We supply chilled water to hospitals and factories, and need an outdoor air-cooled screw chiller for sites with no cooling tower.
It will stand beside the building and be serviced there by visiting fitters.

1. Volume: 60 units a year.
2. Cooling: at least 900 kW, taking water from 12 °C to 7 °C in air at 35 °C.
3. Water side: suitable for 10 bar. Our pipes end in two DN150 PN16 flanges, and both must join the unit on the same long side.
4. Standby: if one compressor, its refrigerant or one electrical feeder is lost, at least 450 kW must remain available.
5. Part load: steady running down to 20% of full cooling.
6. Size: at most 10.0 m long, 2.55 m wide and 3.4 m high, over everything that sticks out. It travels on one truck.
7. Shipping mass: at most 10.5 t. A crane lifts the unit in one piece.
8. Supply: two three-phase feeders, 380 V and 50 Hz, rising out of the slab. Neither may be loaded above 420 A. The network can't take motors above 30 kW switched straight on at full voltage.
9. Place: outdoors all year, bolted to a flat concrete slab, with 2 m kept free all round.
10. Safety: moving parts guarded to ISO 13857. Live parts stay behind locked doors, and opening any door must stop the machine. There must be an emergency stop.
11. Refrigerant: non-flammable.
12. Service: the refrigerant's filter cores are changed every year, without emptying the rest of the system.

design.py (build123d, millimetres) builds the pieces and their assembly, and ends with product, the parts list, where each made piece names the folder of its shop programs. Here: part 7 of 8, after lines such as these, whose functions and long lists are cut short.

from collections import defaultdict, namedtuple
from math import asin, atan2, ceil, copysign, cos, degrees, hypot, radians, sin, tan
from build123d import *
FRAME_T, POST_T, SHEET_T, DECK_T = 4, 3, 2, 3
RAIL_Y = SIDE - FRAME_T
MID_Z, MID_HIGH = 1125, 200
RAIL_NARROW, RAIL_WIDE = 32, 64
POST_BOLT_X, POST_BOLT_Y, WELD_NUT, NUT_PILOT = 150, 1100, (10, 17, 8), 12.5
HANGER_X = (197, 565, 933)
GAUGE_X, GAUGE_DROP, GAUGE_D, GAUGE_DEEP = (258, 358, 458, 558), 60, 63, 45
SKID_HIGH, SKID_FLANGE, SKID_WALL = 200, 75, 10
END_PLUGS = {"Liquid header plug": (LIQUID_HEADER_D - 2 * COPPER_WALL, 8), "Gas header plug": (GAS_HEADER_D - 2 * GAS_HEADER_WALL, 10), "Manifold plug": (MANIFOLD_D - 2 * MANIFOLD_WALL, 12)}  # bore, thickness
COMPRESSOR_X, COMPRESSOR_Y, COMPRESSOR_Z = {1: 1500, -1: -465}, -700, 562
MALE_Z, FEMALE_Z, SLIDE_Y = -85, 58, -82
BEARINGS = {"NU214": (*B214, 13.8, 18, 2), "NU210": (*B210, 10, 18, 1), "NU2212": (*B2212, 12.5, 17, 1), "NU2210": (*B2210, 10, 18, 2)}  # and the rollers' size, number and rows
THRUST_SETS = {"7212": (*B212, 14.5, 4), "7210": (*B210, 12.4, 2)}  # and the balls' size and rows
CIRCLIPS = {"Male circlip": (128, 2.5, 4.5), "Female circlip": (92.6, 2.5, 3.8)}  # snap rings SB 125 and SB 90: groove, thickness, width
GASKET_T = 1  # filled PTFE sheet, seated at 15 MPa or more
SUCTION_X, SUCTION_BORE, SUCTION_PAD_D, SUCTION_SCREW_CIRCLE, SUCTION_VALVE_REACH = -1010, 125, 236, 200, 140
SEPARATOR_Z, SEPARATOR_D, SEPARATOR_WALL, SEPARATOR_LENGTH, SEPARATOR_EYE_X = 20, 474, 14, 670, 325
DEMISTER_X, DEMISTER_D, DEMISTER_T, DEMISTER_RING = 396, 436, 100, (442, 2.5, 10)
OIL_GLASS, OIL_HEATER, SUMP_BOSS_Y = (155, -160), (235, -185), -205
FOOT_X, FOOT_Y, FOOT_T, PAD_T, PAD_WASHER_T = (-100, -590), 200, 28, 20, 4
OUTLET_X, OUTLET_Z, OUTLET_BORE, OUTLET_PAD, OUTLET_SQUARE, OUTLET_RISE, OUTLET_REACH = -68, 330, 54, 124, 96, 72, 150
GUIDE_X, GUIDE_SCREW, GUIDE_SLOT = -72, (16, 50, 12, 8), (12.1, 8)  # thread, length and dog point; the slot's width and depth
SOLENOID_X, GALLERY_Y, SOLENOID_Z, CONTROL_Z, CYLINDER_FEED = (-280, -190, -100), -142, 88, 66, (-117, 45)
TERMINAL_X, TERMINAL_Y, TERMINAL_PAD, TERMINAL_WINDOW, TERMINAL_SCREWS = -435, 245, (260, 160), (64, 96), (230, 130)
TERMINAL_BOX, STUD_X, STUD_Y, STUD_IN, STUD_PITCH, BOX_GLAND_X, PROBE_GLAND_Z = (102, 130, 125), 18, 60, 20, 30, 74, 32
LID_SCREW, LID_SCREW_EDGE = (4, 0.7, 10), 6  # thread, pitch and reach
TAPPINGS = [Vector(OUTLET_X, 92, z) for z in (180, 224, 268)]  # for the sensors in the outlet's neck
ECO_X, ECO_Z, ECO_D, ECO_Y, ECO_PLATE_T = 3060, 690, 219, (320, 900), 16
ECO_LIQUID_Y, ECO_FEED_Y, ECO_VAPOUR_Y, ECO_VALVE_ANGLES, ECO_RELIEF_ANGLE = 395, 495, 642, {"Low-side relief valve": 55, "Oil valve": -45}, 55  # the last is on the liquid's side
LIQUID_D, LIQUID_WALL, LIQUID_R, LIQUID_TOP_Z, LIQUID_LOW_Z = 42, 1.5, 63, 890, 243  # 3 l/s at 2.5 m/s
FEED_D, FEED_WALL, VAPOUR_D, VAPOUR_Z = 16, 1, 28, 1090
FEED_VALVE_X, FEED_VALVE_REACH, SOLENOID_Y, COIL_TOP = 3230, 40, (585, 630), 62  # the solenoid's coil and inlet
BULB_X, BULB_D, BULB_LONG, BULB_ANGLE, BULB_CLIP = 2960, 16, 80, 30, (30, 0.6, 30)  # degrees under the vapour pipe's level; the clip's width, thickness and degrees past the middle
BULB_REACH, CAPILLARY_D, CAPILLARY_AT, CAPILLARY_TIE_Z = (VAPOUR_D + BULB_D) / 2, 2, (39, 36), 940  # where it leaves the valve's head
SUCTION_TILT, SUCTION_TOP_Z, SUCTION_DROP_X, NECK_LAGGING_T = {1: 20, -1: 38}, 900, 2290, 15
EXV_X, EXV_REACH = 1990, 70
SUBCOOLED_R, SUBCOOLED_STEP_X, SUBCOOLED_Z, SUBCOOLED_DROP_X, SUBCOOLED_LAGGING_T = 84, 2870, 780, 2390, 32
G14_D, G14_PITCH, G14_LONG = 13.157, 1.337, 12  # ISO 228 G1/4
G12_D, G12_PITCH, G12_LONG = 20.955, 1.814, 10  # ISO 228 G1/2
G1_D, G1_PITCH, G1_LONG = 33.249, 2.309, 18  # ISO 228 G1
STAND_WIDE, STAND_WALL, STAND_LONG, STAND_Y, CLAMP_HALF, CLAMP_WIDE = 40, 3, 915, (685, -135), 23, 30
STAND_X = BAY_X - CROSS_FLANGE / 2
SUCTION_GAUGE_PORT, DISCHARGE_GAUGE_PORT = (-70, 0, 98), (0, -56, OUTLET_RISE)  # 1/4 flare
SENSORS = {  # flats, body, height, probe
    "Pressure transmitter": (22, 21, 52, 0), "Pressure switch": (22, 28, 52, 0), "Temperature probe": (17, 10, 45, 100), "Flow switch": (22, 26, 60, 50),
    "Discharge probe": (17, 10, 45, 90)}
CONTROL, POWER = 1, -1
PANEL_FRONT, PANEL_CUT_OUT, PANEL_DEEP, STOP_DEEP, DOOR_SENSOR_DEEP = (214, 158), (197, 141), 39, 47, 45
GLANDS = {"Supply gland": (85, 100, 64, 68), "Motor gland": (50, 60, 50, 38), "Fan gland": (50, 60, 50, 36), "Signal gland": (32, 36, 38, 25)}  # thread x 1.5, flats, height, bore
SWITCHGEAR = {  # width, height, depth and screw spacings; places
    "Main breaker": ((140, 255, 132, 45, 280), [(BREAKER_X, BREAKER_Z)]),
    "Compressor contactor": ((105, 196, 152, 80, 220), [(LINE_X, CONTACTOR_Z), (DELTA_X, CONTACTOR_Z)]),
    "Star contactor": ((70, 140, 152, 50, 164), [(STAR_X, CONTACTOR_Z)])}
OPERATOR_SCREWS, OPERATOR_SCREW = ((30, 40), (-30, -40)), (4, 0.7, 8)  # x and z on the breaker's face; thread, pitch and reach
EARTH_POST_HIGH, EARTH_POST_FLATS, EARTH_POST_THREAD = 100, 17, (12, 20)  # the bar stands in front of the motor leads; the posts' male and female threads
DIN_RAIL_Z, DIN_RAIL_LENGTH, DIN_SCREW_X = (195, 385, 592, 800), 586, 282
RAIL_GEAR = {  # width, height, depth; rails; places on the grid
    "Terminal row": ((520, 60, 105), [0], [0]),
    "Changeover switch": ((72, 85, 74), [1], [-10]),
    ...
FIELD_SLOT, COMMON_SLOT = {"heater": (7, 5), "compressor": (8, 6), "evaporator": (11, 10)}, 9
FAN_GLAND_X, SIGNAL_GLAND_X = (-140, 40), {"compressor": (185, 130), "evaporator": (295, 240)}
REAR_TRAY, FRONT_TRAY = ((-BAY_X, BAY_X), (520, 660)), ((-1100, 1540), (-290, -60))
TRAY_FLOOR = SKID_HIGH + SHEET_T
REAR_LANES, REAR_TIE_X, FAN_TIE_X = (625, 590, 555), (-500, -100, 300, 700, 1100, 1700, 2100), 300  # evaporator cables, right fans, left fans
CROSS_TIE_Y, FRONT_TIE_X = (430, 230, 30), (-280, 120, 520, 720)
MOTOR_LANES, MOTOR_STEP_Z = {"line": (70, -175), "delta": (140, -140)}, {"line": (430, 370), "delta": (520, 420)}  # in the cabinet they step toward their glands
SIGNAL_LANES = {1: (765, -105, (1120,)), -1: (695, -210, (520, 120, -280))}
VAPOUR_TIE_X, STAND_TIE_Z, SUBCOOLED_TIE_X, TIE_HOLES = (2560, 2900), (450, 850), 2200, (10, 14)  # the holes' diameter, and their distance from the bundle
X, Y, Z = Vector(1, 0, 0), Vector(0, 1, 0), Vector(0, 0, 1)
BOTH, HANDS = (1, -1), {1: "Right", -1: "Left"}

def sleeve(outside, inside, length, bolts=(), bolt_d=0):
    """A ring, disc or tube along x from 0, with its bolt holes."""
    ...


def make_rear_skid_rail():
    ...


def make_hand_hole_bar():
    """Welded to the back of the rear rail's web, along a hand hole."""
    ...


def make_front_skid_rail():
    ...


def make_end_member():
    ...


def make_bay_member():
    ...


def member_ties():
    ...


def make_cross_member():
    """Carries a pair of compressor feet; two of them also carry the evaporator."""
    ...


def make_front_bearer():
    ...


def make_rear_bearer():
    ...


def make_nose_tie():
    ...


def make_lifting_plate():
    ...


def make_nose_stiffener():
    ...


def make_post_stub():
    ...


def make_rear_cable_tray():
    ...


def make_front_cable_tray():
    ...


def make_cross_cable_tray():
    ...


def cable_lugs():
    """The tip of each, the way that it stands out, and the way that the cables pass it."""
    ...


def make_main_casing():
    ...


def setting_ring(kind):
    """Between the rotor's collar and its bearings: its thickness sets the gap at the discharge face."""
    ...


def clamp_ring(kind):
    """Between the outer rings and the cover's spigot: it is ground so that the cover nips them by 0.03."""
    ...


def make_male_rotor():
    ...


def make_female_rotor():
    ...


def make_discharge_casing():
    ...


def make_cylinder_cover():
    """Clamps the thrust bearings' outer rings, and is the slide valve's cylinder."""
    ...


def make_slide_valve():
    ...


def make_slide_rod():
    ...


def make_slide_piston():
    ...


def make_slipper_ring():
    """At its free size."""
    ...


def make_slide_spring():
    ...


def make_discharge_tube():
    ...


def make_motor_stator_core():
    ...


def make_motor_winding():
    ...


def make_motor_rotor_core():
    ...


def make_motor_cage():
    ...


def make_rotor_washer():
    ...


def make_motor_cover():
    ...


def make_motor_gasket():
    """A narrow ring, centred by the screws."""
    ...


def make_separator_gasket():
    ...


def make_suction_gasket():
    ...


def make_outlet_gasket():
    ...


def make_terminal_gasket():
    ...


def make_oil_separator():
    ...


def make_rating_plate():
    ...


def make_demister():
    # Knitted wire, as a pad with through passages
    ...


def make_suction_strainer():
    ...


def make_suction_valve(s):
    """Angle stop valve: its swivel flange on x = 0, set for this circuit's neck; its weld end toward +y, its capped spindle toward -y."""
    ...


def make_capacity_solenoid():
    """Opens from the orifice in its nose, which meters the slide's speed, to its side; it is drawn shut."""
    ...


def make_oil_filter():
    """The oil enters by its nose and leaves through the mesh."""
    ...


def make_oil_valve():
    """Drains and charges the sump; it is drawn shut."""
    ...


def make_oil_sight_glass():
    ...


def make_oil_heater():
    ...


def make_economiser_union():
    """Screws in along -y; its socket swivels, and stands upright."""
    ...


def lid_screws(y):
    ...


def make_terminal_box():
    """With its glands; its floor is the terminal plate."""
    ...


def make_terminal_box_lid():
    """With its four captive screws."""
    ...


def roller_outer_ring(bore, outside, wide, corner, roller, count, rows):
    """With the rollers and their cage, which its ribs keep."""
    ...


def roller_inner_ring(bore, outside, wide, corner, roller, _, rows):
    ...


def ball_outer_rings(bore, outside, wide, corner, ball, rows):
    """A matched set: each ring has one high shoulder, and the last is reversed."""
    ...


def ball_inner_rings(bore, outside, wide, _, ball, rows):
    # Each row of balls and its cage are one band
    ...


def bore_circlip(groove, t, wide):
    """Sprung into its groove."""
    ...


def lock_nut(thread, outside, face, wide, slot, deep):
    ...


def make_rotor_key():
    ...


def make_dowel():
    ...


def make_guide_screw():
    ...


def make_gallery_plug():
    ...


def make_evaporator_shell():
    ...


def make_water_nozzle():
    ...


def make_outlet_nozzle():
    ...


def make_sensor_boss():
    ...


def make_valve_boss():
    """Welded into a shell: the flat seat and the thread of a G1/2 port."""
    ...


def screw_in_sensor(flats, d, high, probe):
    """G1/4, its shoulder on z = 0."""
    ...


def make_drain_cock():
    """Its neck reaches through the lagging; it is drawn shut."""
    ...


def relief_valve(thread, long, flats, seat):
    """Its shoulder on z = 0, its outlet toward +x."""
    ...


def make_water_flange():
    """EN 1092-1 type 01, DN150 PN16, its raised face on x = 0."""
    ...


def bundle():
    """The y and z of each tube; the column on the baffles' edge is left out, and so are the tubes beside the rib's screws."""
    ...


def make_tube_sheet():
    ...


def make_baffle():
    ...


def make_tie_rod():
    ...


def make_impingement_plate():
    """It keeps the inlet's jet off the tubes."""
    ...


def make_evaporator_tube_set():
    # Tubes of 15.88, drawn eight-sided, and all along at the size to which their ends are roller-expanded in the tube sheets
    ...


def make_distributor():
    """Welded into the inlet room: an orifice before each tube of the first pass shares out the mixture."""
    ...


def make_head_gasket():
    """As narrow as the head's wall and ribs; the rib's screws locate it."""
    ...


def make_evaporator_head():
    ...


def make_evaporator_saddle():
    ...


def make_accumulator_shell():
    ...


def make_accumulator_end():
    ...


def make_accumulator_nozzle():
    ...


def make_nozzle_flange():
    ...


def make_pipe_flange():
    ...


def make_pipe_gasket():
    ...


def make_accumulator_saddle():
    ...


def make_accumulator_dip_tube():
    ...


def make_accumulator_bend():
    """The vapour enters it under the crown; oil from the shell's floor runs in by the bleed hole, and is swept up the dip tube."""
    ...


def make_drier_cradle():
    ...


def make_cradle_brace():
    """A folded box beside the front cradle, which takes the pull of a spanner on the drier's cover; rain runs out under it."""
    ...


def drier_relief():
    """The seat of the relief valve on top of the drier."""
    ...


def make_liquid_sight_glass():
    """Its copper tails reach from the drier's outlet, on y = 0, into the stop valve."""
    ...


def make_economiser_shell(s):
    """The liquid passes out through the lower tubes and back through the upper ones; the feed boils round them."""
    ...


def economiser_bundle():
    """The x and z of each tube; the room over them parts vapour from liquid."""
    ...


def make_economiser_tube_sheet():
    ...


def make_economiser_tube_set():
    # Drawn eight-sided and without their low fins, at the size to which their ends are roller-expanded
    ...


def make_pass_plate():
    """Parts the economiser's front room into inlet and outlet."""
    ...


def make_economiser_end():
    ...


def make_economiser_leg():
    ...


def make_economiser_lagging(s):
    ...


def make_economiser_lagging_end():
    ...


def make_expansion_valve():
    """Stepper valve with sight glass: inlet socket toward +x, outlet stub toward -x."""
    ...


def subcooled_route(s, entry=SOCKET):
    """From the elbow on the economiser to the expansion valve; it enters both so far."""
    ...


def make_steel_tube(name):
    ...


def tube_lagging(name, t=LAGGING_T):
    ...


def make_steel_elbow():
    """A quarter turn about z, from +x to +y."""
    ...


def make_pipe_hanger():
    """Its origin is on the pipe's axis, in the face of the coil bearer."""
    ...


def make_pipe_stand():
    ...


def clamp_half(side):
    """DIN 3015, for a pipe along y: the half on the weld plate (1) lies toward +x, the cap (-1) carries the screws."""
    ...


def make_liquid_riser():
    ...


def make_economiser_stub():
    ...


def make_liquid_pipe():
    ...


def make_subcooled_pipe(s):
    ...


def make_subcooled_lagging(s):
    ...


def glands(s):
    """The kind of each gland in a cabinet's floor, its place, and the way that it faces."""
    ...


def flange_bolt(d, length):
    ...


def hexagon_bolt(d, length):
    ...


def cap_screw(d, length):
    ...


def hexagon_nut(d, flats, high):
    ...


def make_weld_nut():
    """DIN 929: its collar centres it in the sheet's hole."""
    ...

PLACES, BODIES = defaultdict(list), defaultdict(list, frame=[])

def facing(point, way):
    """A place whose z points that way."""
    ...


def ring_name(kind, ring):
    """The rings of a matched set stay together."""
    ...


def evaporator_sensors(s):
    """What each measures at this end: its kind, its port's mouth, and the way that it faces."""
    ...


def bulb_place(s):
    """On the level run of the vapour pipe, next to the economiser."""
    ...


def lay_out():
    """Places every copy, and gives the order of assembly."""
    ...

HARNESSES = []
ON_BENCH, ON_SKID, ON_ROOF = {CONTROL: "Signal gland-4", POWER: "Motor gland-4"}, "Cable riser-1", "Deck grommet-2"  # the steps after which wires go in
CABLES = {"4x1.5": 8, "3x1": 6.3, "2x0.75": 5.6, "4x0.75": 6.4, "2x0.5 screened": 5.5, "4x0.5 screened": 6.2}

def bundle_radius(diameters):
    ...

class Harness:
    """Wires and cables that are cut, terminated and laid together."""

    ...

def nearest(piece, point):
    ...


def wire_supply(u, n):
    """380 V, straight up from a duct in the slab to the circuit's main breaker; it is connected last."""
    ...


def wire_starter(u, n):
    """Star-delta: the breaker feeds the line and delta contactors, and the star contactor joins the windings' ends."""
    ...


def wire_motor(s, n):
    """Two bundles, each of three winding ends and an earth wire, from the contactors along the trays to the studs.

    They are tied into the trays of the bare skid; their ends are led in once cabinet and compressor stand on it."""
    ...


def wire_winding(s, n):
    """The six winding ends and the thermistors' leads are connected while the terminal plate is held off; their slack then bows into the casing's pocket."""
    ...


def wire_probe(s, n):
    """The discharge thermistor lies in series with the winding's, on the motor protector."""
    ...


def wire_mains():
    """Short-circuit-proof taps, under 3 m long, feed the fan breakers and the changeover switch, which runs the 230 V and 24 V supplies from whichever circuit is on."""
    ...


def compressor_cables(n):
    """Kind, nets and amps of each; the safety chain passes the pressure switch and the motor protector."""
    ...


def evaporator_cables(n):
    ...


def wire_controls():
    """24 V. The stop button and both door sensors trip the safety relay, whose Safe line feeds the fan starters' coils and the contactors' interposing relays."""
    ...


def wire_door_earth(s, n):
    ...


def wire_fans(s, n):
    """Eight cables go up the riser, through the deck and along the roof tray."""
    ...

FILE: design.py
def wire_compressor(s, n):
    h, cables, origin = Harness(f"Compressor {n}", f"Terminal box-{n}"), compressor_cables(n), Vector(COMPRESSOR_X[s], COMPRESSOR_Y, COMPRESSOR_Z)

    def radius(*keys):
        return bundle_radius([CABLES[cables[key][0]] for key in keys])

    (lane_x, lane_y, tie_x), low = SIGNAL_LANES[s], TRAY_FLOOR + radius(*cables)
    fork = h.hold((origin.X - 165, FRONT_TRAY[1][0] + 15, low), Y)
    ahead = h.mouths[fork] - Y * 40

    at = origin + (TERMINAL_X + TERMINAL_BOX[0] + 20, TERMINAL_Y + STUD_Y, MALE_Z - PROBE_GLAND_Z)
    h.run(40, fork, ahead, at + (45, 0, -140), at + X * 45, h.end("MP", f"Terminal box-{n}", "lead", at, X))
    solenoids = ("Y1", "Y2", "Y3")
    lugs = [h.hold(origin + tip + out * radius(*solenoids, *("HP", "PD") * (out == Y)), passing, tie=f"Main casing-{n}") for tip, out, passing in cable_lugs()]
    first, second, crest = (h.mouths[lug] for lug in lugs)
    h.run(50, fork, ahead, first - Z * 130, lugs[0], first + Z * 45, second - Z * 35, lugs[1], (second.X, second.Y, crest.Z), crest + Y * 60, lugs[2], cover="ties")
    for key, piece, mouth in zip(("HP", "PD"), ("Pressure switch", "Pressure transmitter"), TAPPINGS[1:]):
        at = origin + mouth + Y * SENSORS[piece][2]
        h.run(50, lugs[1], second + Z * 55, at + (-110, 95, 0), at + Y * 95, h.end(key, nearest(piece, at), "M12 4", at, Y, Z, keyed="cable markers"))
    for key, x in zip(solenoids, SOLENOID_X):
        at = origin + (x, GALLERY_Y - 15, SOLENOID_Z + 66)
        h.run(30, lugs[2], crest - Y * 28, at + Z * 42, h.end(key, nearest("Capacity solenoid", at), "lead", at, Z))

    # To the sump, on top of the cross member and between the rubber pads
    h.resume(ON_SKID)
    member, z = Vector(origin.X + FOOT_X[0], 0, SKID_HIGH), SKID_HIGH + radius("OL", "EH") + 1
    ties = [h.hold((member.X + x + 6, y, z), Y, tie=nearest("Cross member", member)) for x, y, _ in member_ties()]
    h.run(30, fork, ahead, *[(member.X + 60, origin.Y + FOOT_Y + y, z) for y in (60, -5)], h.mouths[ties[0]] + Y * 45, *ties)
    for key, piece, (x, z), reach, out in (("OL", "Oil sight glass", OIL_GLASS, (0, 6, 22), -Z), ("EH", "Oil heater", OIL_HEATER, (0, 22, 14), -Z)):
        at = origin + (GASKET_T + x, SUMP_BOSS_Y, SEPARATOR_Z + z) - reach
        h.run(60, ties[1], h.mouths[ties[1]] - Y * 30, (at.X, at.Y, SKID_HIGH + 40), h.end(key, f"{piece}-{n}", "lead", at, out))

    # To the cabinet; the left compressor's cables cross over the right motor's
    gland = h.gland("Signal gland", CONTROL, SIGNAL_GLAND_X["compressor"][n - 1])
    crossing = [(lane_x, y, low + 32) for y in (MOTOR_LANES["delta"][1] + 25, lane_y)] + [(lane_x - 100, lane_y, low)] if s < 0 else [(lane_x, lane_y, low)]
    h.run(55, gland, h.mouths[gland] - Y * 115, (lane_x, REAR_TRAY[1][0] + 15, low), *[h.hold((lane_x, y, low), Y, tie="Cross cable tray-2") for y in CROSS_TIE_Y],
          *crossing, *[h.hold((x, lane_y, low), X, tie="Front cable tray-1") for x in tie_x], (ahead.X, lane_y, low), fork, cover="ties")
    terminals = {kind: h.field_terminals(f"X {kind}", FIELD_SLOT[kind][n - 1], gland) for kind in ("compressor", "heater")}
    for key, (kind, nets, amps) in cables.items():
        h.cable(kind, terminals["heater" if key == "EH" else "compressor"], key, nets, amps)


def wire_evaporator(s, n):
    """Along the rear tray to the water sensors, then to a mount on the subcooled pipe, and up the stand to the vapour pipe."""
    h, cables = Harness(f"Evaporator {n}"), evaporator_cables(n)

    def radius(*keys):
        return bundle_radius([CABLES[cables[key][0]] for key in keys])

    for key, (piece, mouth, way) in evaporator_sensors(s).items():
        at = mouth + way * SENSORS[piece][2]
        h.end(key, nearest(piece, at), *(("lead", at, way) if piece == "Temperature probe" else ("M12 4", at, way, Z)))
    gland, lane, onward = h.gland("Signal gland", CONTROL, SIGNAL_GLAND_X["evaporator"][n - 1]), REAR_LANES[0], ("LP", "TS", "EXV", "Y4")
    start, low = h.mouths[gland], TRAY_FLOOR + radius(*cables)
    ties = [h.hold((s * x, lane, low), X, tie="Rear cable tray-1") for x in REAR_TIE_X[:-2] if x > s * start.X]
    h.run(45, gland, (start.X, lane, start.Z), (start.X + s * 70, lane, low), *ties, cover="ties")
    for key in sorted(cables.keys() - onward):
        at = h.mouths[key] - X * (s * 60)
        h.run(55, ties[-1], (at.X, lane, low), at, key)

    _, y, z = subcooled_route(s)[-1]
    low, r = TRAY_FLOOR + radius(*onward), radius("Y4")
    floor = [h.hold((s * x, lane, low), X, tie="Rear cable tray-1") for x in REAR_TIE_X[-2:]]
    h.run(60, ties[-1], *floor, cover="ties")
    tie = h.hold((s * SUBCOOLED_TIE_X, y + LIQUID_D / 2 + SUBCOOLED_LAGGING_T + radius(*onward[:3]), z), X, by="glue", on=f"{HANDS[s]} subcooled lagging-1")
    before, beyond = (h.mouths[tie] + X * (s * reach) for reach in (80, -65))
    h.run(70, floor[-1], (before.X, lane, low), before, tie, cover="ties")
    for key in onward[:2]:
        h.run(55, tie, beyond, (s * (EXV_X + 110), h.mouths[key].Y, h.mouths[key].Z), key)
    at = Vector(s * EXV_X, y + 32, z + 120)
    h.run(55, tie, beyond, at + Y * 150, h.end("EXV", f"Expansion valve-{n}", "M12 4", at, Y, Z, keyed="cable markers"))
    post = Vector(s * STAND_X, STAND_Y[0] - STAND_WIDE / 2 - r, 0)
    ties = [h.hold(post + Z * high, Z, tie=nearest("Pipe stand", post)) for high in STAND_TIE_Z]
    along_pipe = [h.hold((s * x, ECO_VAPOUR_Y + VAPOUR_D / 2 + r, VAPOUR_Z), X, tie=f"{HANDS[s]} vapour pipe-1") for x in VAPOUR_TIE_X]
    at = Vector(s * FEED_VALVE_X, SOLENOID_Y[0], ECO_Z + COIL_TOP)
    h.run(55, floor[-1], (post.X, lane + 15, low), post + Z * 330, *ties, post + Z * 950, h.mouths[along_pipe[0]] - X * (s * 80), *along_pipe, h.mouths[along_pipe[-1]] + X * (s * 60),
          (s * (ECO_X + 60), ECO_VAPOUR_Y + 30, VAPOUR_Z - 30), at + Z * 150, h.end("Y4", f"Economiser solenoid-{n}", "lead", at, Z))
    terminals = h.field_terminals("X", FIELD_SLOT["evaporator"][n - 1], gland)
    for key, (kind, nets, amps) in cables.items():
        h.cable(kind, terminals, key, nets, amps)


def pipe_gauges(s, n):
    """A capillary hose from each stop valve to its gauge, tied to the middle rail's edge."""
    h, origin, edge = Harness(f"Gauges {n}"), Pos(COMPRESSOR_X[s], COMPRESSOR_Y, COMPRESSOR_Z), RAIL_WIDE - RAIL_Y + 3
    ports = {"Suction": Plane(origin * Pos(SUCTION_X, 0, MALE_Z) * Rot(SUCTION_TILT[s], 0, 0) * Pos(SUCTION_GAUGE_PORT)),
             "Discharge": Plane(origin * Pos(OUTLET_X, 0, OUTLET_Z) * facing(DISCHARGE_GAUGE_PORT, -Y))}
    valves = {"Suction": f"{HANDS[s]} suction valve-1", "Discharge": f"Discharge valve-{n}"}
    for k, (side, port) in enumerate(ports.items(), 1 + s):
        x, z, far = GAUGE_X[k], MID_Z + 6 * (k % 2) - 1, port.origin.X
        ends = (h.end(f"{side} gauge", f"Pressure gauge-{k + 1}", "fitting", (x, GAUGE_DEEP - RAIL_Y, MID_Z - GAUGE_DROP), Y),
                h.end(f"{side} valve", valves[side], "fitting", port.origin, port.z_dir))
        ties = [h.hold((s * hole, edge, z), X, tie=f"{HANDS[s]} middle rail-1") for hole in HANGER_X if s * x + 200 < hole < s * far]
        rail = [(x, edge + 70, MID_Z - GAUGE_DROP), (x + s * 220, edge, z), *ties, (far, edge, z)] if ties else [(x, edge + 170, MID_Z - GAUGE_DROP)]
        h.run(90, ends[0], *rail, port.origin + port.z_dir * 140, ends[1])
        h.cables.append({"kind": "PA hose 6x2", "d": 6, "from": ends[0], "to": ends[1]})


def pipe_bulb(s, n):
    """The economiser valve's capillary, from its head to its bulb; it is tied to the vapour pipe's riser."""
    h = Harness(f"Economiser capillary {n}")
    head, tail = Vector(s * (FEED_VALVE_X + CAPILLARY_AT[0]), ECO_FEED_Y, ECO_Z + CAPILLARY_AT[1]), (bulb_place(s) * Pos(s * BULB_LONG / 2, -BULB_REACH, 0)).position
    ends = h.end("head", f"Economiser valve-{n}", "lead", head, Z), h.end("bulb", f"Valve bulb-{n}", "lead", tail, X * s)
    riser = Vector(s * ECO_X, ECO_VAPOUR_Y - (VAPOUR_D + CAPILLARY_D) / 2, CAPILLARY_TIE_Z)
    tie = h.hold(riser, Z, tie=f"{HANDS[s]} vapour pipe-1")
    h.run(35, ends[0], (head.X, head.Y, riser.Z - 70), riser - Z * 70, tie, (riser.X, tail.Y, tail.Z), ends[1])
    h.cables.append({"kind": "copper capillary hose 2x1", "d": CAPILLARY_D, "from": ends[0], "to": ends[1]})


def wire_up():
    for n, s in enumerate(BOTH, 1):
        for wire in (wire_supply, wire_starter, wire_motor, wire_winding, wire_probe, wire_evaporator, wire_fans, wire_compressor, wire_door_earth, pipe_gauges, pipe_bulb):
            wire(s, n)
    wire_mains()
    wire_controls()
    return HARNESSES


# Materials and finishes

WHITE, GREY, GREEN, BLACK = "#e4e7e6 paint", "#c9cecb paint", "#4a9a8c paint", "#1f2738 rubber"
SLATE, DARK = "#4a5f78 paint", "#1f2738 paint"
S235, GALVANISED, IRON, VESSEL_STEEL = "mild steel S235", "galvanised steel DX51D", "cast iron", "pressure vessel steel P355"
DUCTILE, VESSEL_IRON, C45, BRASS = "ductile iron GJS-600", "ductile iron", "steel C45", "brass C360"
LAGGED = ("Suction neck", "Slanting neck", "Right suction main", "Left suction main", "Suction bridge", "Suction offset", "Suction drop",
          "Return neck", "Return riser", "Right return main", "Left return main", "Return drop")
MADE = {
    (S235, GREY): "Front skid rail, Rear skid rail, End member, Bay member, Cross member, Front bearer, Rear bearer, Nose tie, Lifting plate, Nose stiffener, Post stub, "
                  "Hand hole bar, Drier cradle, Cradle brace, Drier strap, Evaporator saddle, Accumulator saddle, Receiver saddle, Economiser leg, Water flange, "
                  "Rear cable tray, Front cable tray, Cross cable tray, Pipe stand",
    (S235, WHITE): "Right corner post, Left corner post, Flared post, Post cheek, Lower centre post, Upper centre post, Mullion, Right middle rail, Left middle rail, Right top rail, "
                   "Left top rail, End rail, Middle nut plate, Top nut plate, End nut plate, Coil bearer, Coil cleat, Gauge panel, "
                   "Middle deck, Outer deck, End deck, Right centre deck, Left centre deck, Fan ring, Roof cable tray, Cabinet end, "
                   "Cabinet body, Cabinet floor, Cabinet door, Mounting plate, Power cabinet body, Power cabinet floor, Power cabinet door, Power mounting plate",
    (S235, "steel"): "Baffle, Tie rod, Impingement plate, Distributor, Pass plate, Discharge tube, Rotor washer",
    (S235, "ground steel"): "Male setting ring, Female setting ring, Male clamp ring, Female clamp ring",
    (S235, "black paint"): ", ".join(LAGGED) + ", Accumulator nozzle, Accumulator dip tube, Nozzle flange, Pipe flange, Water nozzle, Outlet nozzle, Sensor boss, Valve boss",
    (GALVANISED, "zinc steel"): "Coil tray, Ridge, Partition, Cable riser",
    (GALVANISED, SLATE): "Header cover",
    ("copper ETP", "copper"): "Earth bar",
    (VESSEL_STEEL, "black paint"): "Evaporator shell, Tube sheet, Accumulator shell, Accumulator end, Right economiser shell, Left economiser shell, Economiser end",
    (VESSEL_STEEL, "steel"): "Economiser tube sheet",
    (VESSEL_STEEL, GREY): "Receiver shell, Receiver end",
    ("cast steel", "black paint"): "Evaporator head",
    (IRON, GREEN): "Main casing, Motor cover",
    (VESSEL_IRON, GREEN): "Oil separator",
    (IRON, "cast iron"): "Discharge casing, Cylinder cover, Slide valve, Slide piston",
    (DUCTILE, "ground steel"): "Male rotor, Female rotor",
    (C45, "ground steel"): "Slide rod",
    ("spring steel", "steel"): "Slide spring",
    ("copper", "copper"): "Right gas header, Left gas header, Rear liquid header, Front liquid header, Outer liquid header, Inner riser, Outer riser, Gas manifold, "
                          "Liquid manifold, Short liquid manifold, Right discharge pipe, Left discharge pipe, Drain pipe, Dip pipe, Liquid riser, Liquid pipe, Economiser stub, "
                          "Right subcooled pipe, Left subcooled pipe, Feed pipe, Feed bend, Right vapour pipe, Left vapour pipe",
    (BRASS, "brass"): ", ".join(END_PLUGS),
    ("PTFE", "light grey plastic"): "Motor gasket, Separator gasket, Suction gasket, Outlet gasket, Terminal gasket, Head gasket, Pipe gasket",
    ("foam", BLACK): "Shell lagging, Head lagging, Head lagging ring, Head lagging end, Accumulator lagging, Accumulator lagging end, Motor wrap, Motor jacket, Motor jacket end, "
                     "Right economiser lagging, Left economiser lagging, Economiser lagging end, " + ", ".join(f"{name} lagging" for name in LAGGED),
}
COIL = "finned coil block 3840 x 1397 x 82, 3 x 44 inner-grooved copper tubes 12.7 x 0.4 in 22 circuits, hydrophilic fins 0.115 at 2.1 pitch"
FAN = "axial fan 800 with external-rotor motor and guard grille, six blades, 380 V 2.4 kW 900 rpm IP55, thermal contact"
MOTOR = "built-in hermetic induction motor, stator 290 x 380, two-pole, 39 turns a phase, 380 V 180 kW, with three thermistors in series"
TERMINALS = "hermetic motor terminal plate, six studs M12 and two thermistor pins wired to its motor protector, with box and screwed lid"
DISPLAY = "chiller touch display 7 inch, 24 V 6 W, with its fixing frame"
HANDLE = "door-coupled rotary handle for a 630 A breaker, IP65, red on yellow, padlockable, with door interlock"
PIPE_CLAMP = "pipe clamp DIN 3015 for 28, on a weld plate, with its screws"
HINGE, LATCH = "weld-on drop hinge 14 x 80", "quarter-turn cam lock 22, square key"
BOUGHT = {  # name as sold, material, finish, grams
    "Fin pack": (COIL, "aluminium", "#1f66a3 paint", 70000),

    "Long fin pack": (COIL, "aluminium", "#1f66a3 paint", 70000),
    "Upright tube plates": (COIL, S235, WHITE, 5 * 3350),
    "Leaning tube plates": (COIL, S235, WHITE, 3 * 3350),
    "Hairpin set": (COIL, "copper", "copper", 70850),
    "Evaporator tube set": (f"set of {len(bundle())} inner-grooved copper evaporator tubes 15.88 x 0.7 x 3470", "copper", "copper", 1035 * len(bundle())),
    "Economiser tube set": (f"set of {len(economiser_bundle())} low-fin copper tubes 12 x 0.8 x 415", "copper", "copper", 105 * len(economiser_bundle())),
    "Fan motor and guard": (FAN, "steel", WHITE, 27000),
    "Impeller": (FAN, "steel", "black paint", 12000),
    "Motor stator core": (MOTOR, "electrical steel", "steel", 101000),
    "Motor winding": (MOTOR, "copper", "copper", 34000),
    "Motor rotor core": (MOTOR, "electrical steel", "steel", 34300),
    "Motor cage": (MOTOR, "aluminium", "aluminium", 6900),
    "Pressure gauge": ("refrigerant panel gauge 63, G1/4 back entry, with clamp", "stainless steel", "white plastic", 220),
    "Male lock nut": ("precision lock nut M60 x 2, 80 x 16, three axial locking screws", "steel", "blackened steel", 260),
    "Female lock nut": ("precision lock nut M50 x 1.5, 70 x 14, three axial locking screws", "steel", "blackened steel", 200),
    "Rotor key": ("parallel key DIN 6885 A 18 x 11 x 160", C45, "steel", 240),
    "Slipper ring": ("piston seal for a groove 90 x 82 x 6, PTFE slipper on a rubber ring", "rubber HNBR", "black rubber", 9),
    "Demister": ("knitted wire demister pad 436 x 100, in a steel band", "stainless steel", "stainless steel", 3200),
    "Suction strainer": ("suction strainer basket 125 x 95, 65 mesh", "stainless steel", "stainless steel", 460),
    **{f"{hand} suction valve": ("refrigerant angle stop valve DN125, swivel flange and weld end", "cast steel", DARK, 24000) for hand in HANDS.values()},
    "Discharge valve": ("refrigerant angle stop and check valve DN65, flange and brazing socket", "cast steel", GREEN, 11000),
    "Capacity solenoid": ("screw-in oil solenoid valve M20 x 1.5, orifice 1.2, 24 V 10 W", "steel", "black plastic", 450),
    "Oil filter": ("screw-in oil filter cartridge M52 x 2, 300 mesh", "steel", GREEN, 1300),
    "Oil sight glass": ("oil sight glass with level switch M30 x 1.5", "brass", "brass", 160),
    "Oil heater": ("screw-in oil heater M30 x 1.5, 230 V 300 W, self-limiting", "stainless steel", "stainless steel", 550),
    "Economiser union": ("swivel angle union M36 x 2 to 28, brazed, with check valve", "brass", "brass", 620),
    "Oil valve": ("refrigerant oil angle valve G1/2 to 3/8 flare, PN40, capped", "brass", "brass", 240),
    "Guide screw": ("hexagon set screw M16 x 50, dog point 12 x 8, hardened, pre-coated with sealant", "steel", GREEN, 110),
    "Gallery plug": ("taper screw plug DIN906 M10x1, steel, hexagon socket 5", S235, GREEN, 3.9),
    "Male circlip": ("bore circlip SB 125 x 2.5, groove 128 x 2.7", "spring steel", "blackened steel", 33),
    "Female circlip": ("bore circlip SB 90 x 2.5, groove 92.6 x 2.7", "spring steel", "blackened steel", 20),
    "Demister circlip": ("bore circlip 436 x 2.5, rolled from flat wire, groove 442 x 2.7", "spring steel", "blackened steel", 255),
    "Terminal box": (TERMINALS, "steel", GREEN, 7400),
    "Terminal box lid": (TERMINALS, "steel", GREEN, 660),
    "Rubber pad": ("anti-vibration pad 64 x 20, hole 17", "rubber NR", "black rubber", 75),
    "Rubber washer": ("anti-vibration washer 17 x 36 x 4, rubber bonded to steel", "steel", "black rubber", 14),
    "Locking nut": ("prevailing-torque nut DIN 985 M16, class 8, zinc plated", "steel", "zinc steel", 34),
    "Weld nut": ("hexagon weld nut DIN 929 M10, plain steel", S235, WHITE, 9.6),
    "Pipe clamp base": (PIPE_CLAMP, S235, GREY, 70),
    "Pipe clamp cap": (PIPE_CLAMP, S235, "zinc steel", 60),
    "Flange cap": ("pre-formed insulating flange cap DN125", "foam", BLACK, 160),
    "Filter drier": ("filter-drier shell with four cores, 42 connections, charging valve in its cover, G1/2 port on its shell", "mild steel", GREY, 14500),
    "Liquid sight glass": ("refrigerant sight glass with moisture indicator, 42 copper tails", "brass", "nickel", 1100),
    "Liquid stop valve": ("refrigerant angle stop valve 42, brazed", "brass", "dark grey paint", 2900),
    "Liquid elbow": ("refrigeration elbow 42, 90 degrees, two sockets, brazed", "copper", "copper", 270),
    "Feed filter": ("sealed liquid-line filter 90 x 180, 16 connections, brazed", "mild steel", GREY, 1100),
    "Economiser solenoid": ("refrigerant solenoid valve 16, brazed, 24 V 10 W", "brass", "black plastic", 650),
    "Economiser valve": ("thermostatic angle expansion valve 60 kW, 16 connections, brazed", "brass", "dark grey paint", 850),
    "Valve bulb": ("spring clip for a 28 pipe, with the sensing bulb 16 x 80 of the thermostatic valve in it", "stainless spring steel 301", "stainless steel", 55),
    "Expansion valve": ("electronic expansion valve for R134a, 175 tons of cooling, 42 inlet and 54 outlet, stepper 12 V 6 W, with sight glass", "brass", "brass", 4400),
    "Relief valve": ("refrigerant safety valve G1/2 with sealing ring, set to 24 bar", "brass", "brass", 780),
    "Low-side relief valve": ("refrigerant safety valve G1/2 with sealing ring, set to 16 bar", "brass", "brass", 780),
    "Compressor relief valve": ("refrigerant safety valve G1 with sealing ring, seat 22, set to 24 bar", "brass", "brass", 1900),
    "Drain cock": ("ball cock G1/2 PN16 with extended neck and sealing ring", "brass", "nickel", 270),
    "Pipe hanger": ("rubber-lined J-hanger for a 67 pipe, 155 drop", "steel", "zinc steel", 220),
    "Rating plate": ("self-adhesive rating plate 165 x 84", "aluminium", "white paint", 30),
    "Vessel plate": ("self-adhesive vessel plate 170 x 117", "aluminium", "white paint", 43),
    "Door seal": ("foam door gasket 15 wide, 28 thick before it is squeezed, joined", "foam", "black rubber", 140),
    "Hinge pin half": (HINGE, S235, WHITE, 60),
    "Hinge socket half": (HINGE, S235, WHITE, 40),
    "Latch housing": (LATCH, "zinc", "chrome", 50),
    "Latch tongue": (LATCH, "steel", "zinc steel", 60),
    "Touch panel": (DISPLAY, "pc-abs v0", "dark grey plastic", 800),
    "Touch panel frame": (DISPLAY, "pc-abs v0", "dark grey plastic", 50),
    "Stop button": ("one-piece emergency stop M22 x 1.5, mushroom head 40, two NC contacts 24 V 6 A", "pa6", "red plastic", 60),
    "Panel nut": ("thin panel nut M22x1.5, hexagon 27, 3 thick, brass", "brass", "nickel", 6),
    "Gland nut": ("gland lock nut M85x1.5, hexagon 100, 7 thick, plain steel", S235, WHITE, 160),
    "DIN rail": (f"DIN rail 35 x 7.5 x {DIN_RAIL_LENGTH}", "steel", "zinc steel", 215),
    "Main breaker": ("moulded-case breaker 3-pole 630 A 50 kA, set to 380 A, lockable, with cable clamps and a clip-on finger-safe cover (IP2X) over the incoming ones", "BMC", "dark grey plastic", 5500),
    "Breaker operator": ("rotary operator with extension shaft for a 630 A breaker, with two captive screws", "PA6-GF30 V0", "dark grey plastic", 950),
    "Switch handle base": (HANDLE, "PA6 V0", "yellow plastic", 70),
    "Switch handle": (HANDLE, "PA6 V0", "red plastic", 60),
    "Compressor contactor": ("contactor 3-pole 225 A, coil 230 V AC switched by a clip-on interposing relay of 24 V 25 mA, with cable clamps", "PA6-GF30 V0", "light grey plastic", 3600),
    "Star contactor": ("contactor 3-pole 115 A, coil 230 V AC switched by a clip-on interposing relay of 24 V 25 mA, with star bridge", "PA6-GF30 V0", "light grey plastic", 1700),
    "Overload relay": ("electronic overload relay 3-pole 63 to 210 A, set to 189 A, with pins and clip for its contactor", "PA6-GF30 V0", "dark grey plastic", 1250),
    "Fan breaker": ("circuit breaker 3-pole C50 400 V 50 kA, rail clip", "PA6-GF30 V0", "light grey plastic", 720),
    "Changeover switch": ("automatic changeover switch 2-pole 400 V, a D3 breaker in each input, rail clip", "PA6-GF30 V0", "light grey plastic", 520),
    "Coil fuse": ("fuse holder 1P+N 230 V with a slow 2 A fuse, rail clip", "PA6-GF30 V0", "light grey plastic", 90),
    "Heater trip": ("residual-current breaker 1P+N C3 30 mA 230 V, rail clip", "PA6-GF30 V0", "light grey plastic", 130),
    "Earth terminal": ("earth distribution terminal, one clamp 35 mm2 125 A and four of 6 mm2, rail clip", "PA6 V0", "green plastic", 110),
    "Fan starter row": ("row of eight motor starters 3-pole 6 A, each a contactor with overload and short-circuit trip, coil 24 V DC, rail clip", "PA6-GF30 V0", "light grey plastic", 8 * 650),
    "Comb busbar": ("insulated three-phase comb busbar 63 A, pin type, ten ways", "PA6 V0", "grey plastic", 380),
    "Phase monitor": ("phase sequence and failure relay 3 x 380 V, rail clip", "pc-abs v0", "light grey plastic", 160),
    "Safety relay": ("safety relay 24 V, stop and two door inputs, two contacts 6 A, rail clip", "PA6 V0", "yellow plastic", 280),
    "Transformer": ("control transformer 380 V to 230 V 800 VA", "electrical steel", "dark grey paint", 11500),
    "Power supply": ("rail power supply 380 V to 24 V 10 A 240 W, three outputs fused at 4 A, rail clip", "aluminium", "aluminium", 900),
    "Controller": ("chiller controller, 8 sensor inputs, 14 in, 32 out, RS485, 24 V 12 W, rail clip", "pc-abs v0", "dark grey plastic", 900),
    "Valve driver": ("stepper valve driver 24 V with superheat control, shuts the valve from a capacitor at power loss, RS485, rail clip", "pc-abs v0", "dark grey plastic", 220),
    "Terminal row": ("row of 92 multi-level rail terminals 2.5 mm2 24 A, with earth terminals, rail clip", "PA6 V0", "grey plastic", 1500),
    "Wiring duct": ("slotted wiring duct 40 x 80 with cover, self-adhesive", "PVC", "grey plastic", 390),
    "Upright duct": ("wiring duct 60 x 80 with cover, self-adhesive", "PVC", "grey plastic", 420),
    "Filter fan": ("cabinet filter fan, cut-out 124, 55 m3/h, 230 V 19 W", "abs v0", "light grey plastic", 1000),
    "Outlet filter": ("cabinet outlet filter, cut-out 124", "abs v0", "light grey plastic", 220),
    "Door sensor": ("inductive safety sensor M18 x 1, door interlock, 24 V", "brass", "nickel", 70),
    "Weld stud": ("weld stud M6 x 16, ISO 13918 PT, steel 4.8, copper plated", S235, "copper plated steel", 3),
    **{name: (f"rubber grommet for a 40 mm hole, 40 x 32, {t} mm panel", "rubber", "black rubber", 7) for name, t in (("Grommet", SHEET_T), ("Deck grommet", DECK_T))},
    **{name: (f"cable gland M{GLANDS[name][0]} x 1.5, seal for {cables} cables, IP68", "pa6", "light grey plastic", grams)
       for name, cables, grams in (("Supply gland", 4, 380), ("Motor gland", 4, 115), ("Fan gland", 8, 115), ("Signal gland", 8, 45))},
    "Pressure transmitter": ("pressure transmitter G1/4, 0 to 30 bar, 4-20 mA, M12", "stainless steel", "stainless steel", 64),
    "Pressure switch": ("high-pressure cut-out switch G1/4, opens at 21 bar, 24 V 4 A, M12", "brass", "black plastic", 90),
    "Temperature probe": ("temperature probe Pt1000, 6 x 100, G1/4, cable", "stainless steel", "stainless steel", 51),
    "Discharge probe": ("discharge gas thermistor probe, PTC 110 C, 6 x 90, G1/4, cable", "stainless steel", "stainless steel", 50),
    "Flow switch": ("water flow switch G1/4, 24 V 0.5 A, M12", "stainless steel", "stainless steel", 130),
    "Drain tee": ("refrigeration tee 76, heavy-wall copper alloy, brazed, 45 bar", "copper", "copper", 1450),
    "Accumulator bend": ("butt-weld return bend 180 degrees, 133 x 4, radius 127, GB/T 12459, with a 3 mm oil bleed", S235, "steel", 5080),
    "Steel elbow": ("butt-weld elbow 90 degrees, 133 x 4, radius 127, GB/T 12459", S235, "black paint", 2540),
    "Elbow lagging": ("pre-formed elastomeric elbow cover 133 x 10", "foam", BLACK, 70),
    **{f"{hand} subcooled lagging": ("elastomeric pipe insulation 42 x 32, slit, self-sealing", "foam", BLACK, 520) for hand in HANDS.values()},
    **{ring_name(kind, ring): (name, "bearing steel 100Cr6", "ground steel", grams) for kind, name, masses in (
        ("NU214", "matched pair of separable roller bearings NU 214 E DR, 70 x 125 x 48, 235 kN", (1700, 600)), ("NU2212", "separable roller bearing NU 2212 E, 60 x 110 x 28, 146 kN", (810, 270)),
        ("NU2210", "matched pair of separable roller bearings NU 2210 E DR, 50 x 90 x 46, 154 kN", (880, 280)),
        ("NU210", "separable roller bearing NU 210 E, 50 x 90 x 20, 73.5 kN", (370, 120)), ("7212", "matched set of four angular contact bearings 7212 B QFT, 60 x 110 x 88", (1496, 1828)),
        ("7210", "matched pair of angular contact bearings 7210 B DF, 50 x 90 x 40", (424, 516))) for ring, grams in zip(("outer", "inner"), masses)},
    "Frame bolt": ("hex flange bolt M10 x 20, class 8.8, zinc plated, DIN 6921", "steel, class 8.8", "zinc steel", 27),
    "Panel bolt": ("hex flange bolt M6 x 16, class 8.8, zinc plated, DIN 6921", "steel, class 8.8", "zinc steel", 7.5),
    "Earth post": ("hexagon spacer M8 x 100, 17 across flats, male and female", "brass", "brass", 205),
    "Earth bolt": ("hexagon bolt M8 x 20 with captive conical spring washer 18 x 2, class 8.8, zinc plated", "steel, class 8.8", "zinc steel", 16),
    "Coil bolt": ("hex flange bolt M8 x 16, class 8.8, zinc plated, DIN 6921", "steel, class 8.8", "zinc steel", 15),
}
STANDARD = {
    "Tapping screw": "TAPPING 6.3x16", "Nut M6": "ISO4032 M6", "Nut M16": "ISO4032 M16", "Dowel": "ISO2338 10x40",
    **{f"Cap screw {size}": f"ISO4762 {size}" for size in ("M10x35", "M12x40", "M16x40", "M16x55", "M16x60", "M16x110")},
    **{f"Hexagon bolt {size}": f"ISO4017 {size}" for size in ("M16x40", "M16x80", "M20x65")},
}
THREADS = {  # male, diameter, pitch, from, to
    "Frame bolt": [(True, 10, 1.5, (0, 0, 0), (0, 0, -20))],
    "Panel bolt": [(True, 6, 1, (0, 0, 0), (0, 0, -16))],
    "Latch housing": [(True, 22, 1.5, (0, 0, 0), (0, -20, 0))],
    "Stop button": [(True, 22, 1.5, (0, 0, 0), (0, -STOP_DEEP, 0))],
    "Weld nut": [(False, 10, 1.5, (0, 0, 0), (0, 0, WELD_NUT[2]))],
    "Locking nut": [(False, 16, 2, (0, 0, 0), (0, 0, 16))],
    "Compressor relief valve": [(True, G1_D, G1_PITCH, (0, 0, 0), (0, 0, -G1_LONG))],
    **{name: [(name == "Breaker operator", *OPERATOR_SCREW[:2], *[(x, SWITCHGEAR["Main breaker"][0][2] - deep, z) for deep in (0, OPERATOR_SCREW[2])]) for x, z in OPERATOR_SCREWS]
       for name in ("Breaker operator", "Main breaker")},
    **{name: [(name == "Terminal box lid", *LID_SCREW[:2], *ends) for ends in zip(*[lid_screws(TERMINAL_BOX[1] - 2 - deep) for deep in (0, LID_SCREW[2])])]
       for name in ("Terminal box lid", "Terminal box")},
    "Panel nut": [(False, 22, 1.5, (0, 0, 0), (0, 0, 3))],
    "Gland nut": [(False, 85, 1.5, (0, 0, 0), (0, 0, 7))],
    "Filter drier": [(False, G12_D, G12_PITCH, list(drier_relief()), list(drier_relief() - Z * G12_LONG))],
    "Coil bolt": [(True, 8, 1.25, (0, 0, 0), (0, 0, -16))],
    "Earth post": [(True, 8, 1.25, (0, 0, 0), (0, 0, -EARTH_POST_THREAD[0])), (False, 8, 1.25, (0, 0, EARTH_POST_HIGH), (0, 0, EARTH_POST_HIGH - EARTH_POST_THREAD[1]))],
    "Earth bolt": [(True, 8, 1.25, (0, 0, 0), (0, 0, -20))],
    "Weld stud": [(True, 6, 1, (0, 0, 2), (0, 0, 16))],
    "Door sensor": [(True, 18, 1, (0, 0, 0), (0, 0, -DOOR_SENSOR_DEEP))],
    **{name: [(True, size[0], 1.5, (0, 0, 0), (0, 0, -12))] for name, size in GLANDS.items()},
    **{name: [(False, GLANDS[kind][0], 1.5, list(place), list(place - out * FRAME_T)) for kind, place, out in glands(s) if out == -Y]
       for name, s in (("Cabinet floor", CONTROL), ("Power cabinet floor", POWER))},
    **{name: [(True, G14_D, G14_PITCH, (0, 0, 0), (0, 0, -G14_LONG))] for name in SENSORS},
    **{name: [(True, G12_D, G12_PITCH, (0, 0, 0), (0, 0, -G12_LONG))] for name in ("Relief valve", "Low-side relief valve", "Drain cock", "Oil valve")},
    "Male lock nut": [(False, 60, 2, (0, 0, 0), (0, 0, 16))],
    "Female lock nut": [(False, 50, 1.5, (0, 0, 0), (0, 0, 14))],
    "Capacity solenoid": [(True, 20, 1.5, (0, 0, 0), (0, 0, -12))],
    "Guide screw": [(True, GUIDE_SCREW[0], 2, (0, 0, 0), (0, 0, GUIDE_SCREW[3] - GUIDE_SCREW[1]))],
    "Gallery plug": [(True, 10, 1, (0, 0, 0), (0, 0, -8))],
    "Oil filter": [(True, 52, 2, (0, 0, 0), (0, 0, -16))],
    "Oil sight glass": [(True, 30, 1.5, (0, 0, 0), (0, 0, -14))],
    "Oil heater": [(True, 30, 1.5, (0, 0, 0), (0, 0, -16))],
    "Economiser union": [(True, 36, 2, (0, 0, 0), (0, -16, 0))],
}


def piece_list():
    pieces = {name: {"folder": name.lower().replace(" ", "_"), "material": material, "finish": finish} for (material, finish), names in MADE.items() for name in names.split(", ")}
    pieces |= {name: dict(zip(("bought", "material", "finish", "grams"), entry)) for name, entry in BOUGHT.items()}
    pieces |= {name: {"bought": standard} for name, standard in STANDARD.items()}
    for name in (*RAIL_GEAR, "Comb busbar", "Transformer", "Filter fan"):  # the control cabinet stays live when opened
        pieces[name]["bought"] += ", finger-safe (IP2X)"
    for name in ("Cap screw M12x40", "Cap screw M16x60"):  # painted with the compressor
        pieces[name]["finish"] = GREEN
    for name in ("Grommet", "Deck grommet", "Demister circlip", *CIRCLIPS):
        pieces[name]["flexible"] = True
    for name, threads in THREADS.items():
        pieces[name]["threads"] = [dict(zip(("male", "d", "pitch", "from", "to"), thread)) for thread in threads]
    return pieces


def copies(name, piece):
    return [place * piece for place in PLACES[name]]


if __name__ == "__main__":
    order = lay_out()
    assembly = Compound(children=[
        *copies("Front skid rail", make_front_skid_rail()),  # Front skid rail
        *copies("End member", make_end_member()),  # End member
        *copies("Bay member", make_bay_member()),  # Bay member
        *copies("Cross member", make_cross_member()),  # Cross member
        *copies("Nose tie", make_nose_tie()),  # Nose tie
        *copies("Rear skid rail", make_rear_skid_rail()),  # Rear skid rail
        *copies("Hand hole bar", make_hand_hole_bar()),  # Hand hole bar
        *copies("Front bearer", make_front_bearer()),  # Front bearer
        *copies("Drier cradle", make_drier_cradle()),  # Drier cradle
        *copies("Cradle brace", make_cradle_brace()),  # Cradle brace
        *copies("Rear bearer", make_rear_bearer()),  # Rear bearer
        *copies("Lifting plate", make_lifting_plate()),  # Lifting plate
        *copies("Post stub", make_post_stub()),  # Post stub
        *copies("Nose stiffener", make_nose_stiffener()),  # Nose stiffener
        *copies("Rear cable tray", make_rear_cable_tray()),  # Rear cable tray
        *copies("Front cable tray", make_front_cable_tray()),  # Front cable tray
        *copies("Cross cable tray", make_cross_cable_tray()),  # Cross cable tray
        *copies("Evaporator shell", make_evaporator_shell()),  # Evaporator shell
        *copies("Evaporator saddle", make_evaporator_saddle()),  # Evaporator saddle
        *copies("Tube sheet", make_tube_sheet()),  # Tube sheet
        *copies("Tie rod", make_tie_rod()),  # Tie rod
        *copies("Impingement plate", make_impingement_plate()),  # Impingement plate
        *copies("Baffle", make_baffle()),  # Baffle
        *copies("Evaporator tube set", make_evaporator_tube_set()),  # Evaporator tube set
        *copies("Distributor", make_distributor()),  # Distributor
        *copies("Water nozzle", make_water_nozzle()),  # Water nozzle
        *copies("Outlet nozzle", make_outlet_nozzle()),  # Outlet nozzle
        *copies("Sensor boss", make_sensor_boss()),  # Sensor boss
        *copies("Pressure transmitter", screw_in_sensor(*SENSORS["Pressure transmitter"])),  # Pressure transmitter
        *copies("Pressure switch", screw_in_sensor(*SENSORS["Pressure switch"])),  # Pressure switch
        *copies("Temperature probe", screw_in_sensor(*SENSORS["Temperature probe"])),  # Temperature probe
        *copies("Flow switch", screw_in_sensor(*SENSORS["Flow switch"])),  # Flow switch
        *copies("Discharge probe", screw_in_sensor(*SENSORS["Discharge probe"])),  # Discharge probe
        *copies("Water flange", make_water_flange()),  # Water flange
        *copies("Head gasket", make_head_gasket()),  # Head gasket
        *copies("Evaporator head", make_evaporator_head()),  # Evaporator head
        *copies("Cap screw M16x110", cap_screw(16, 110)),  # Cap screw M16x110
        *copies("Hexagon bolt M20x65", hexagon_bolt(20, 65)),  # Hexagon bolt M20x65
        *copies("Hexagon bolt M16x40", hexagon_bolt(16, 40)),  # Hexagon bolt M16x40
        *copies("Nut M16", hexagon_nut(16, 24, 14.8)),  # Nut M16
        *copies("Main casing", make_main_casing()),  # Main casing
        *copies("NU214 outer rings", roller_outer_ring(*BEARINGS["NU214"])),  # NU214 outer rings
        *copies("NU214 inner rings", roller_inner_ring(*BEARINGS["NU214"])),  # NU214 inner rings
        *copies("NU210 outer ring", roller_outer_ring(*BEARINGS["NU210"])),  # NU210 outer ring
        *copies("NU210 inner ring", roller_inner_ring(*BEARINGS["NU210"])),  # NU210 inner ring
        *copies("Male circlip", bore_circlip(*CIRCLIPS["Male circlip"])),  # Male circlip
        *copies("Female circlip", bore_circlip(*CIRCLIPS["Female circlip"])),  # Female circlip
        *copies("Guide screw", make_guide_screw()),  # Guide screw
        *copies("Dowel", make_dowel()),  # Dowel
        *copies("Gallery plug", make_gallery_plug()),  # Gallery plug
        *copies("Oil valve", make_oil_valve()),  # Oil valve
        *copies("Suction gasket", make_suction_gasket()),  # Suction gasket
        *copies("Outlet gasket", make_outlet_gasket()),  # Outlet gasket
        *copies("Terminal box lid", make_terminal_box_lid()),  # Terminal box lid
        *copies("Terminal gasket", make_terminal_gasket()),  # Terminal gasket
        *copies("Slide valve", make_slide_valve()),  # Slide valve
        *copies("Slide rod", make_slide_rod()),  # Slide rod
        *copies("Male rotor", make_male_rotor()),  # Male rotor
        *copies("Female rotor", make_female_rotor()),  # Female rotor
        *copies("Discharge casing", make_discharge_casing()),  # Discharge casing
        *copies("NU2212 outer ring", roller_outer_ring(*BEARINGS["NU2212"])),  # NU2212 outer ring
        *copies("NU2210 outer rings", roller_outer_ring(*BEARINGS["NU2210"])),  # NU2210 outer rings
        *copies("NU2212 inner ring", roller_inner_ring(*BEARINGS["NU2212"])),  # NU2212 inner ring
        *copies("NU2210 inner rings", roller_inner_ring(*BEARINGS["NU2210"])),  # NU2210 inner rings
        *copies("7212 outer rings", ball_outer_rings(*THRUST_SETS["7212"])),  # 7212 outer rings
        *copies("7212 inner rings", ball_inner_rings(*THRUST_SETS["7212"])),  # 7212 inner rings
        *copies("7210 outer rings", ball_outer_rings(*THRUST_SETS["7210"])),  # 7210 outer rings
        *copies("7210 inner rings", ball_inner_rings(*THRUST_SETS["7210"])),  # 7210 inner rings
        *copies("Male lock nut", lock_nut(60, 80, 73, 16, 7, 3)),  # Male lock nut
        *copies("Female lock nut", lock_nut(50, 70, 64, 14, 6, 2.5)),  # Female lock nut
        *copies("Male setting ring", setting_ring("7212")),  # Male setting ring
        *copies("Female setting ring", setting_ring("7210")),  # Female setting ring
        *copies("Male clamp ring", clamp_ring("7212")),  # Male clamp ring
        *copies("Female clamp ring", clamp_ring("7210")),  # Female clamp ring
        *copies("Slide spring", make_slide_spring()),  # Slide spring
        *copies("Slide piston", make_slide_piston()),  # Slide piston
        *copies("Slipper ring", make_slipper_ring()),  # Slipper ring
        *copies("Cap screw M12x40", cap_screw(12, 40)),  # Cap screw M12x40
        *copies("Cylinder cover", make_cylinder_cover()),  # Cylinder cover
        *copies("Cap screw M10x35", cap_screw(10, 35)),  # Cap screw M10x35
        *copies("Cap screw M16x55", cap_screw(16, 55)),  # Cap screw M16x55
        *copies("Discharge tube", make_discharge_tube()),  # Discharge tube
        *copies("Rotor key", make_rotor_key()),  # Rotor key
        *copies("Motor stator core", make_motor_stator_core()),  # Motor stator core
        *copies("Motor winding", make_motor_winding()),  # Motor winding
        *copies("Motor rotor core", make_motor_rotor_core()),  # Motor rotor core
        *copies("Motor cage", make_motor_cage()),  # Motor cage
        *copies("Rotor washer", make_rotor_washer()),  # Rotor washer
        *copies("Motor gasket", make_motor_gasket()),  # Motor gasket
        *copies("Motor cover", make_motor_cover()),  # Motor cover
        *copies("Suction strainer", make_suction_strainer()),  # Suction strainer
        *copies("Right suction valve", make_suction_valve(1)),  # Right suction valve
        *copies("Left suction valve", make_suction_valve(-1)),  # Left suction valve
        *copies("Cap screw M16x40", cap_screw(16, 40)),  # Cap screw M16x40
        *copies("Oil separator", make_oil_separator()),  # Oil separator
        *copies("Demister", make_demister()),  # Demister
        *copies("Demister circlip", bore_circlip(*DEMISTER_RING)),  # Demister circlip
        *copies("Rating plate", make_rating_plate()),  # Rating plate
        *copies("Separator gasket", make_separator_gasket()),  # Separator gasket
        *copies("Cap screw M16x60", cap_screw(16, 60)),  # Cap screw M16x60
        *copies("Oil sight glass", make_oil_sight_glass()),  # Oil sight glass
        *copies("Oil heater", make_oil_heater()),  # Oil heater
        *copies("Oil filter", make_oil_filter()),  # Oil filter
        *copies("Capacity solenoid", make_capacity_solenoid()),  # Capacity solenoid
        *copies("Economiser union", make_economiser_union()),  # Economiser union
        *copies("Terminal box", make_terminal_box()),  # Terminal box
        *copies("Rubber pad", sleeve(64, 17, PAD_T)),  # Rubber pad
        *copies("Rubber washer", sleeve(36, 17, PAD_WASHER_T)),  # Rubber washer
        *copies("Locking nut", hexagon_nut(16, 24, 16)),  # Locking nut
        *copies("Hexagon bolt M16x80", hexagon_bolt(16, 80)),  # Hexagon bolt M16x80
        *copies("Accumulator shell", make_accumulator_shell()),  # Accumulator shell
        *copies("Accumulator end", make_accumulator_end()),  # Accumulator end
        *copies("Accumulator saddle", make_accumulator_saddle()),  # Accumulator saddle
        *copies("Drain cock", make_drain_cock()),  # Drain cock
        *copies("Relief valve", relief_valve(G12_D, G12_LONG, 27, 13)),  # Relief valve
        *copies("Low-side relief valve", relief_valve(G12_D, G12_LONG, 27, 13)),  # Low-side relief valve
        *copies("Compressor relief valve", relief_valve(G1_D, G1_LONG, 41, 22)),  # Compressor relief valve
        *copies("Valve boss", make_valve_boss()),  # Valve boss
        *copies("Pipe hanger", make_pipe_hanger()),  # Pipe hanger
        *copies("Pipe stand", make_pipe_stand()),  # Pipe stand
        *copies("Pipe clamp base", clamp_half(1)),  # Pipe clamp base
        *copies("Pipe clamp cap", clamp_half(-1)),  # Pipe clamp cap
        *copies("Accumulator dip tube", make_accumulator_dip_tube()),  # Accumulator dip tube
        *copies("Accumulator bend", make_accumulator_bend()),  # Accumulator bend
        *copies("Accumulator nozzle", make_accumulator_nozzle()),  # Accumulator nozzle
        *copies("Nozzle flange", make_nozzle_flange()),  # Nozzle flange
        *copies("Frame bolt", flange_bolt(10, 20)),  # Frame bolt
        *copies("Weld nut", make_weld_nut()),  # Weld nut
        *copies("Suction neck", make_steel_tube("Suction neck")),  # Suction neck
        *copies("Slanting neck", make_steel_tube("Slanting neck")),  # Slanting neck
        *copies("Suction bridge", make_steel_tube("Suction bridge")),  # Suction bridge
        *copies("Suction offset", make_steel_tube("Suction offset")),  # Suction offset
        *copies("Suction neck lagging", tube_lagging("Suction neck")),  # Suction neck lagging
        *copies("Slanting neck lagging", tube_lagging("Slanting neck", NECK_LAGGING_T)),  # Slanting neck lagging
        *copies("Suction bridge lagging", tube_lagging("Suction bridge")),  # Suction bridge lagging
        *copies("Suction offset lagging", tube_lagging("Suction offset")),  # Suction offset lagging
        *copies("Steel elbow", make_steel_elbow()),  # Steel elbow
        *copies("Right suction main", make_steel_tube("Right suction main")),  # Right suction main
        *copies("Right suction main lagging", tube_lagging("Right suction main")),  # Right suction main lagging
        *copies("Suction drop", make_steel_tube("Suction drop")),  # Suction drop
        *copies("Pipe flange", make_pipe_flange()),  # Pipe flange
        *copies("Pipe gasket", make_pipe_gasket()),  # Pipe gasket
        *copies("Return neck", make_steel_tube("Return neck")),  # Return neck
        *copies("Return neck lagging", tube_lagging("Return neck")),  # Return neck lagging
        *copies("Return riser", make_steel_tube("Return riser")),  # Return riser
        *copies("Return riser lagging", tube_lagging("Return riser")),  # Return riser lagging
        *copies("Right return main", make_steel_tube("Right return main")),  # Right return main
        *copies("Right return main lagging", tube_lagging("Right return main")),  # Right return main lagging
        *copies("Return drop", make_steel_tube("Return drop")),  # Return drop
        *copies("Suction drop lagging", tube_lagging("Suction drop")),  # Suction drop lagging
        *copies("Return drop lagging", tube_lagging("Return drop")),  # Return drop lagging
        *copies("Expansion valve", make_expansion_valve()),  # Expansion valve
        *copies("Right subcooled pipe", make_subcooled_pipe(1)),  # Right subcooled pipe
        *copies("Right economiser shell", make_economiser_shell(1)),  # Right economiser shell
        *copies("Left economiser shell", make_economiser_shell(-1)),  # Left economiser shell
        *copies("Economiser tube sheet", make_economiser_tube_sheet()),  # Economiser tube sheet
        *copies("Economiser tube set", make_economiser_tube_set()),  # Economiser tube set
        *copies("Pass plate", make_pass_plate()),  # Pass plate
        *copies("Economiser end", make_economiser_end()),  # Economiser end
        *copies("Economiser leg", make_economiser_leg()),  # Economiser leg
        *copies("Economiser stub", make_economiser_stub()),  # Economiser stub
        *copies("Right economiser lagging", make_economiser_lagging(1)),  # Right economiser lagging
        *copies("Left economiser lagging", make_economiser_lagging(-1)),  # Left economiser lagging
        *copies("Economiser lagging end", make_economiser_lagging_end()),  # Economiser lagging end
        *copies("Right subcooled lagging", make_subcooled_lagging(1)),  # Right subcooled lagging
        *copies("Left subcooled lagging", make_subcooled_lagging(-1)),  # Left subcooled lagging
        *copies("Liquid pipe", make_liquid_pipe()),  # Liquid pipe
        *copies("Liquid riser", make_liquid_riser()),  # Liquid riser
        *copies("Liquid sight glass", make_liquid_sight_glass()),  # Liquid sight glass
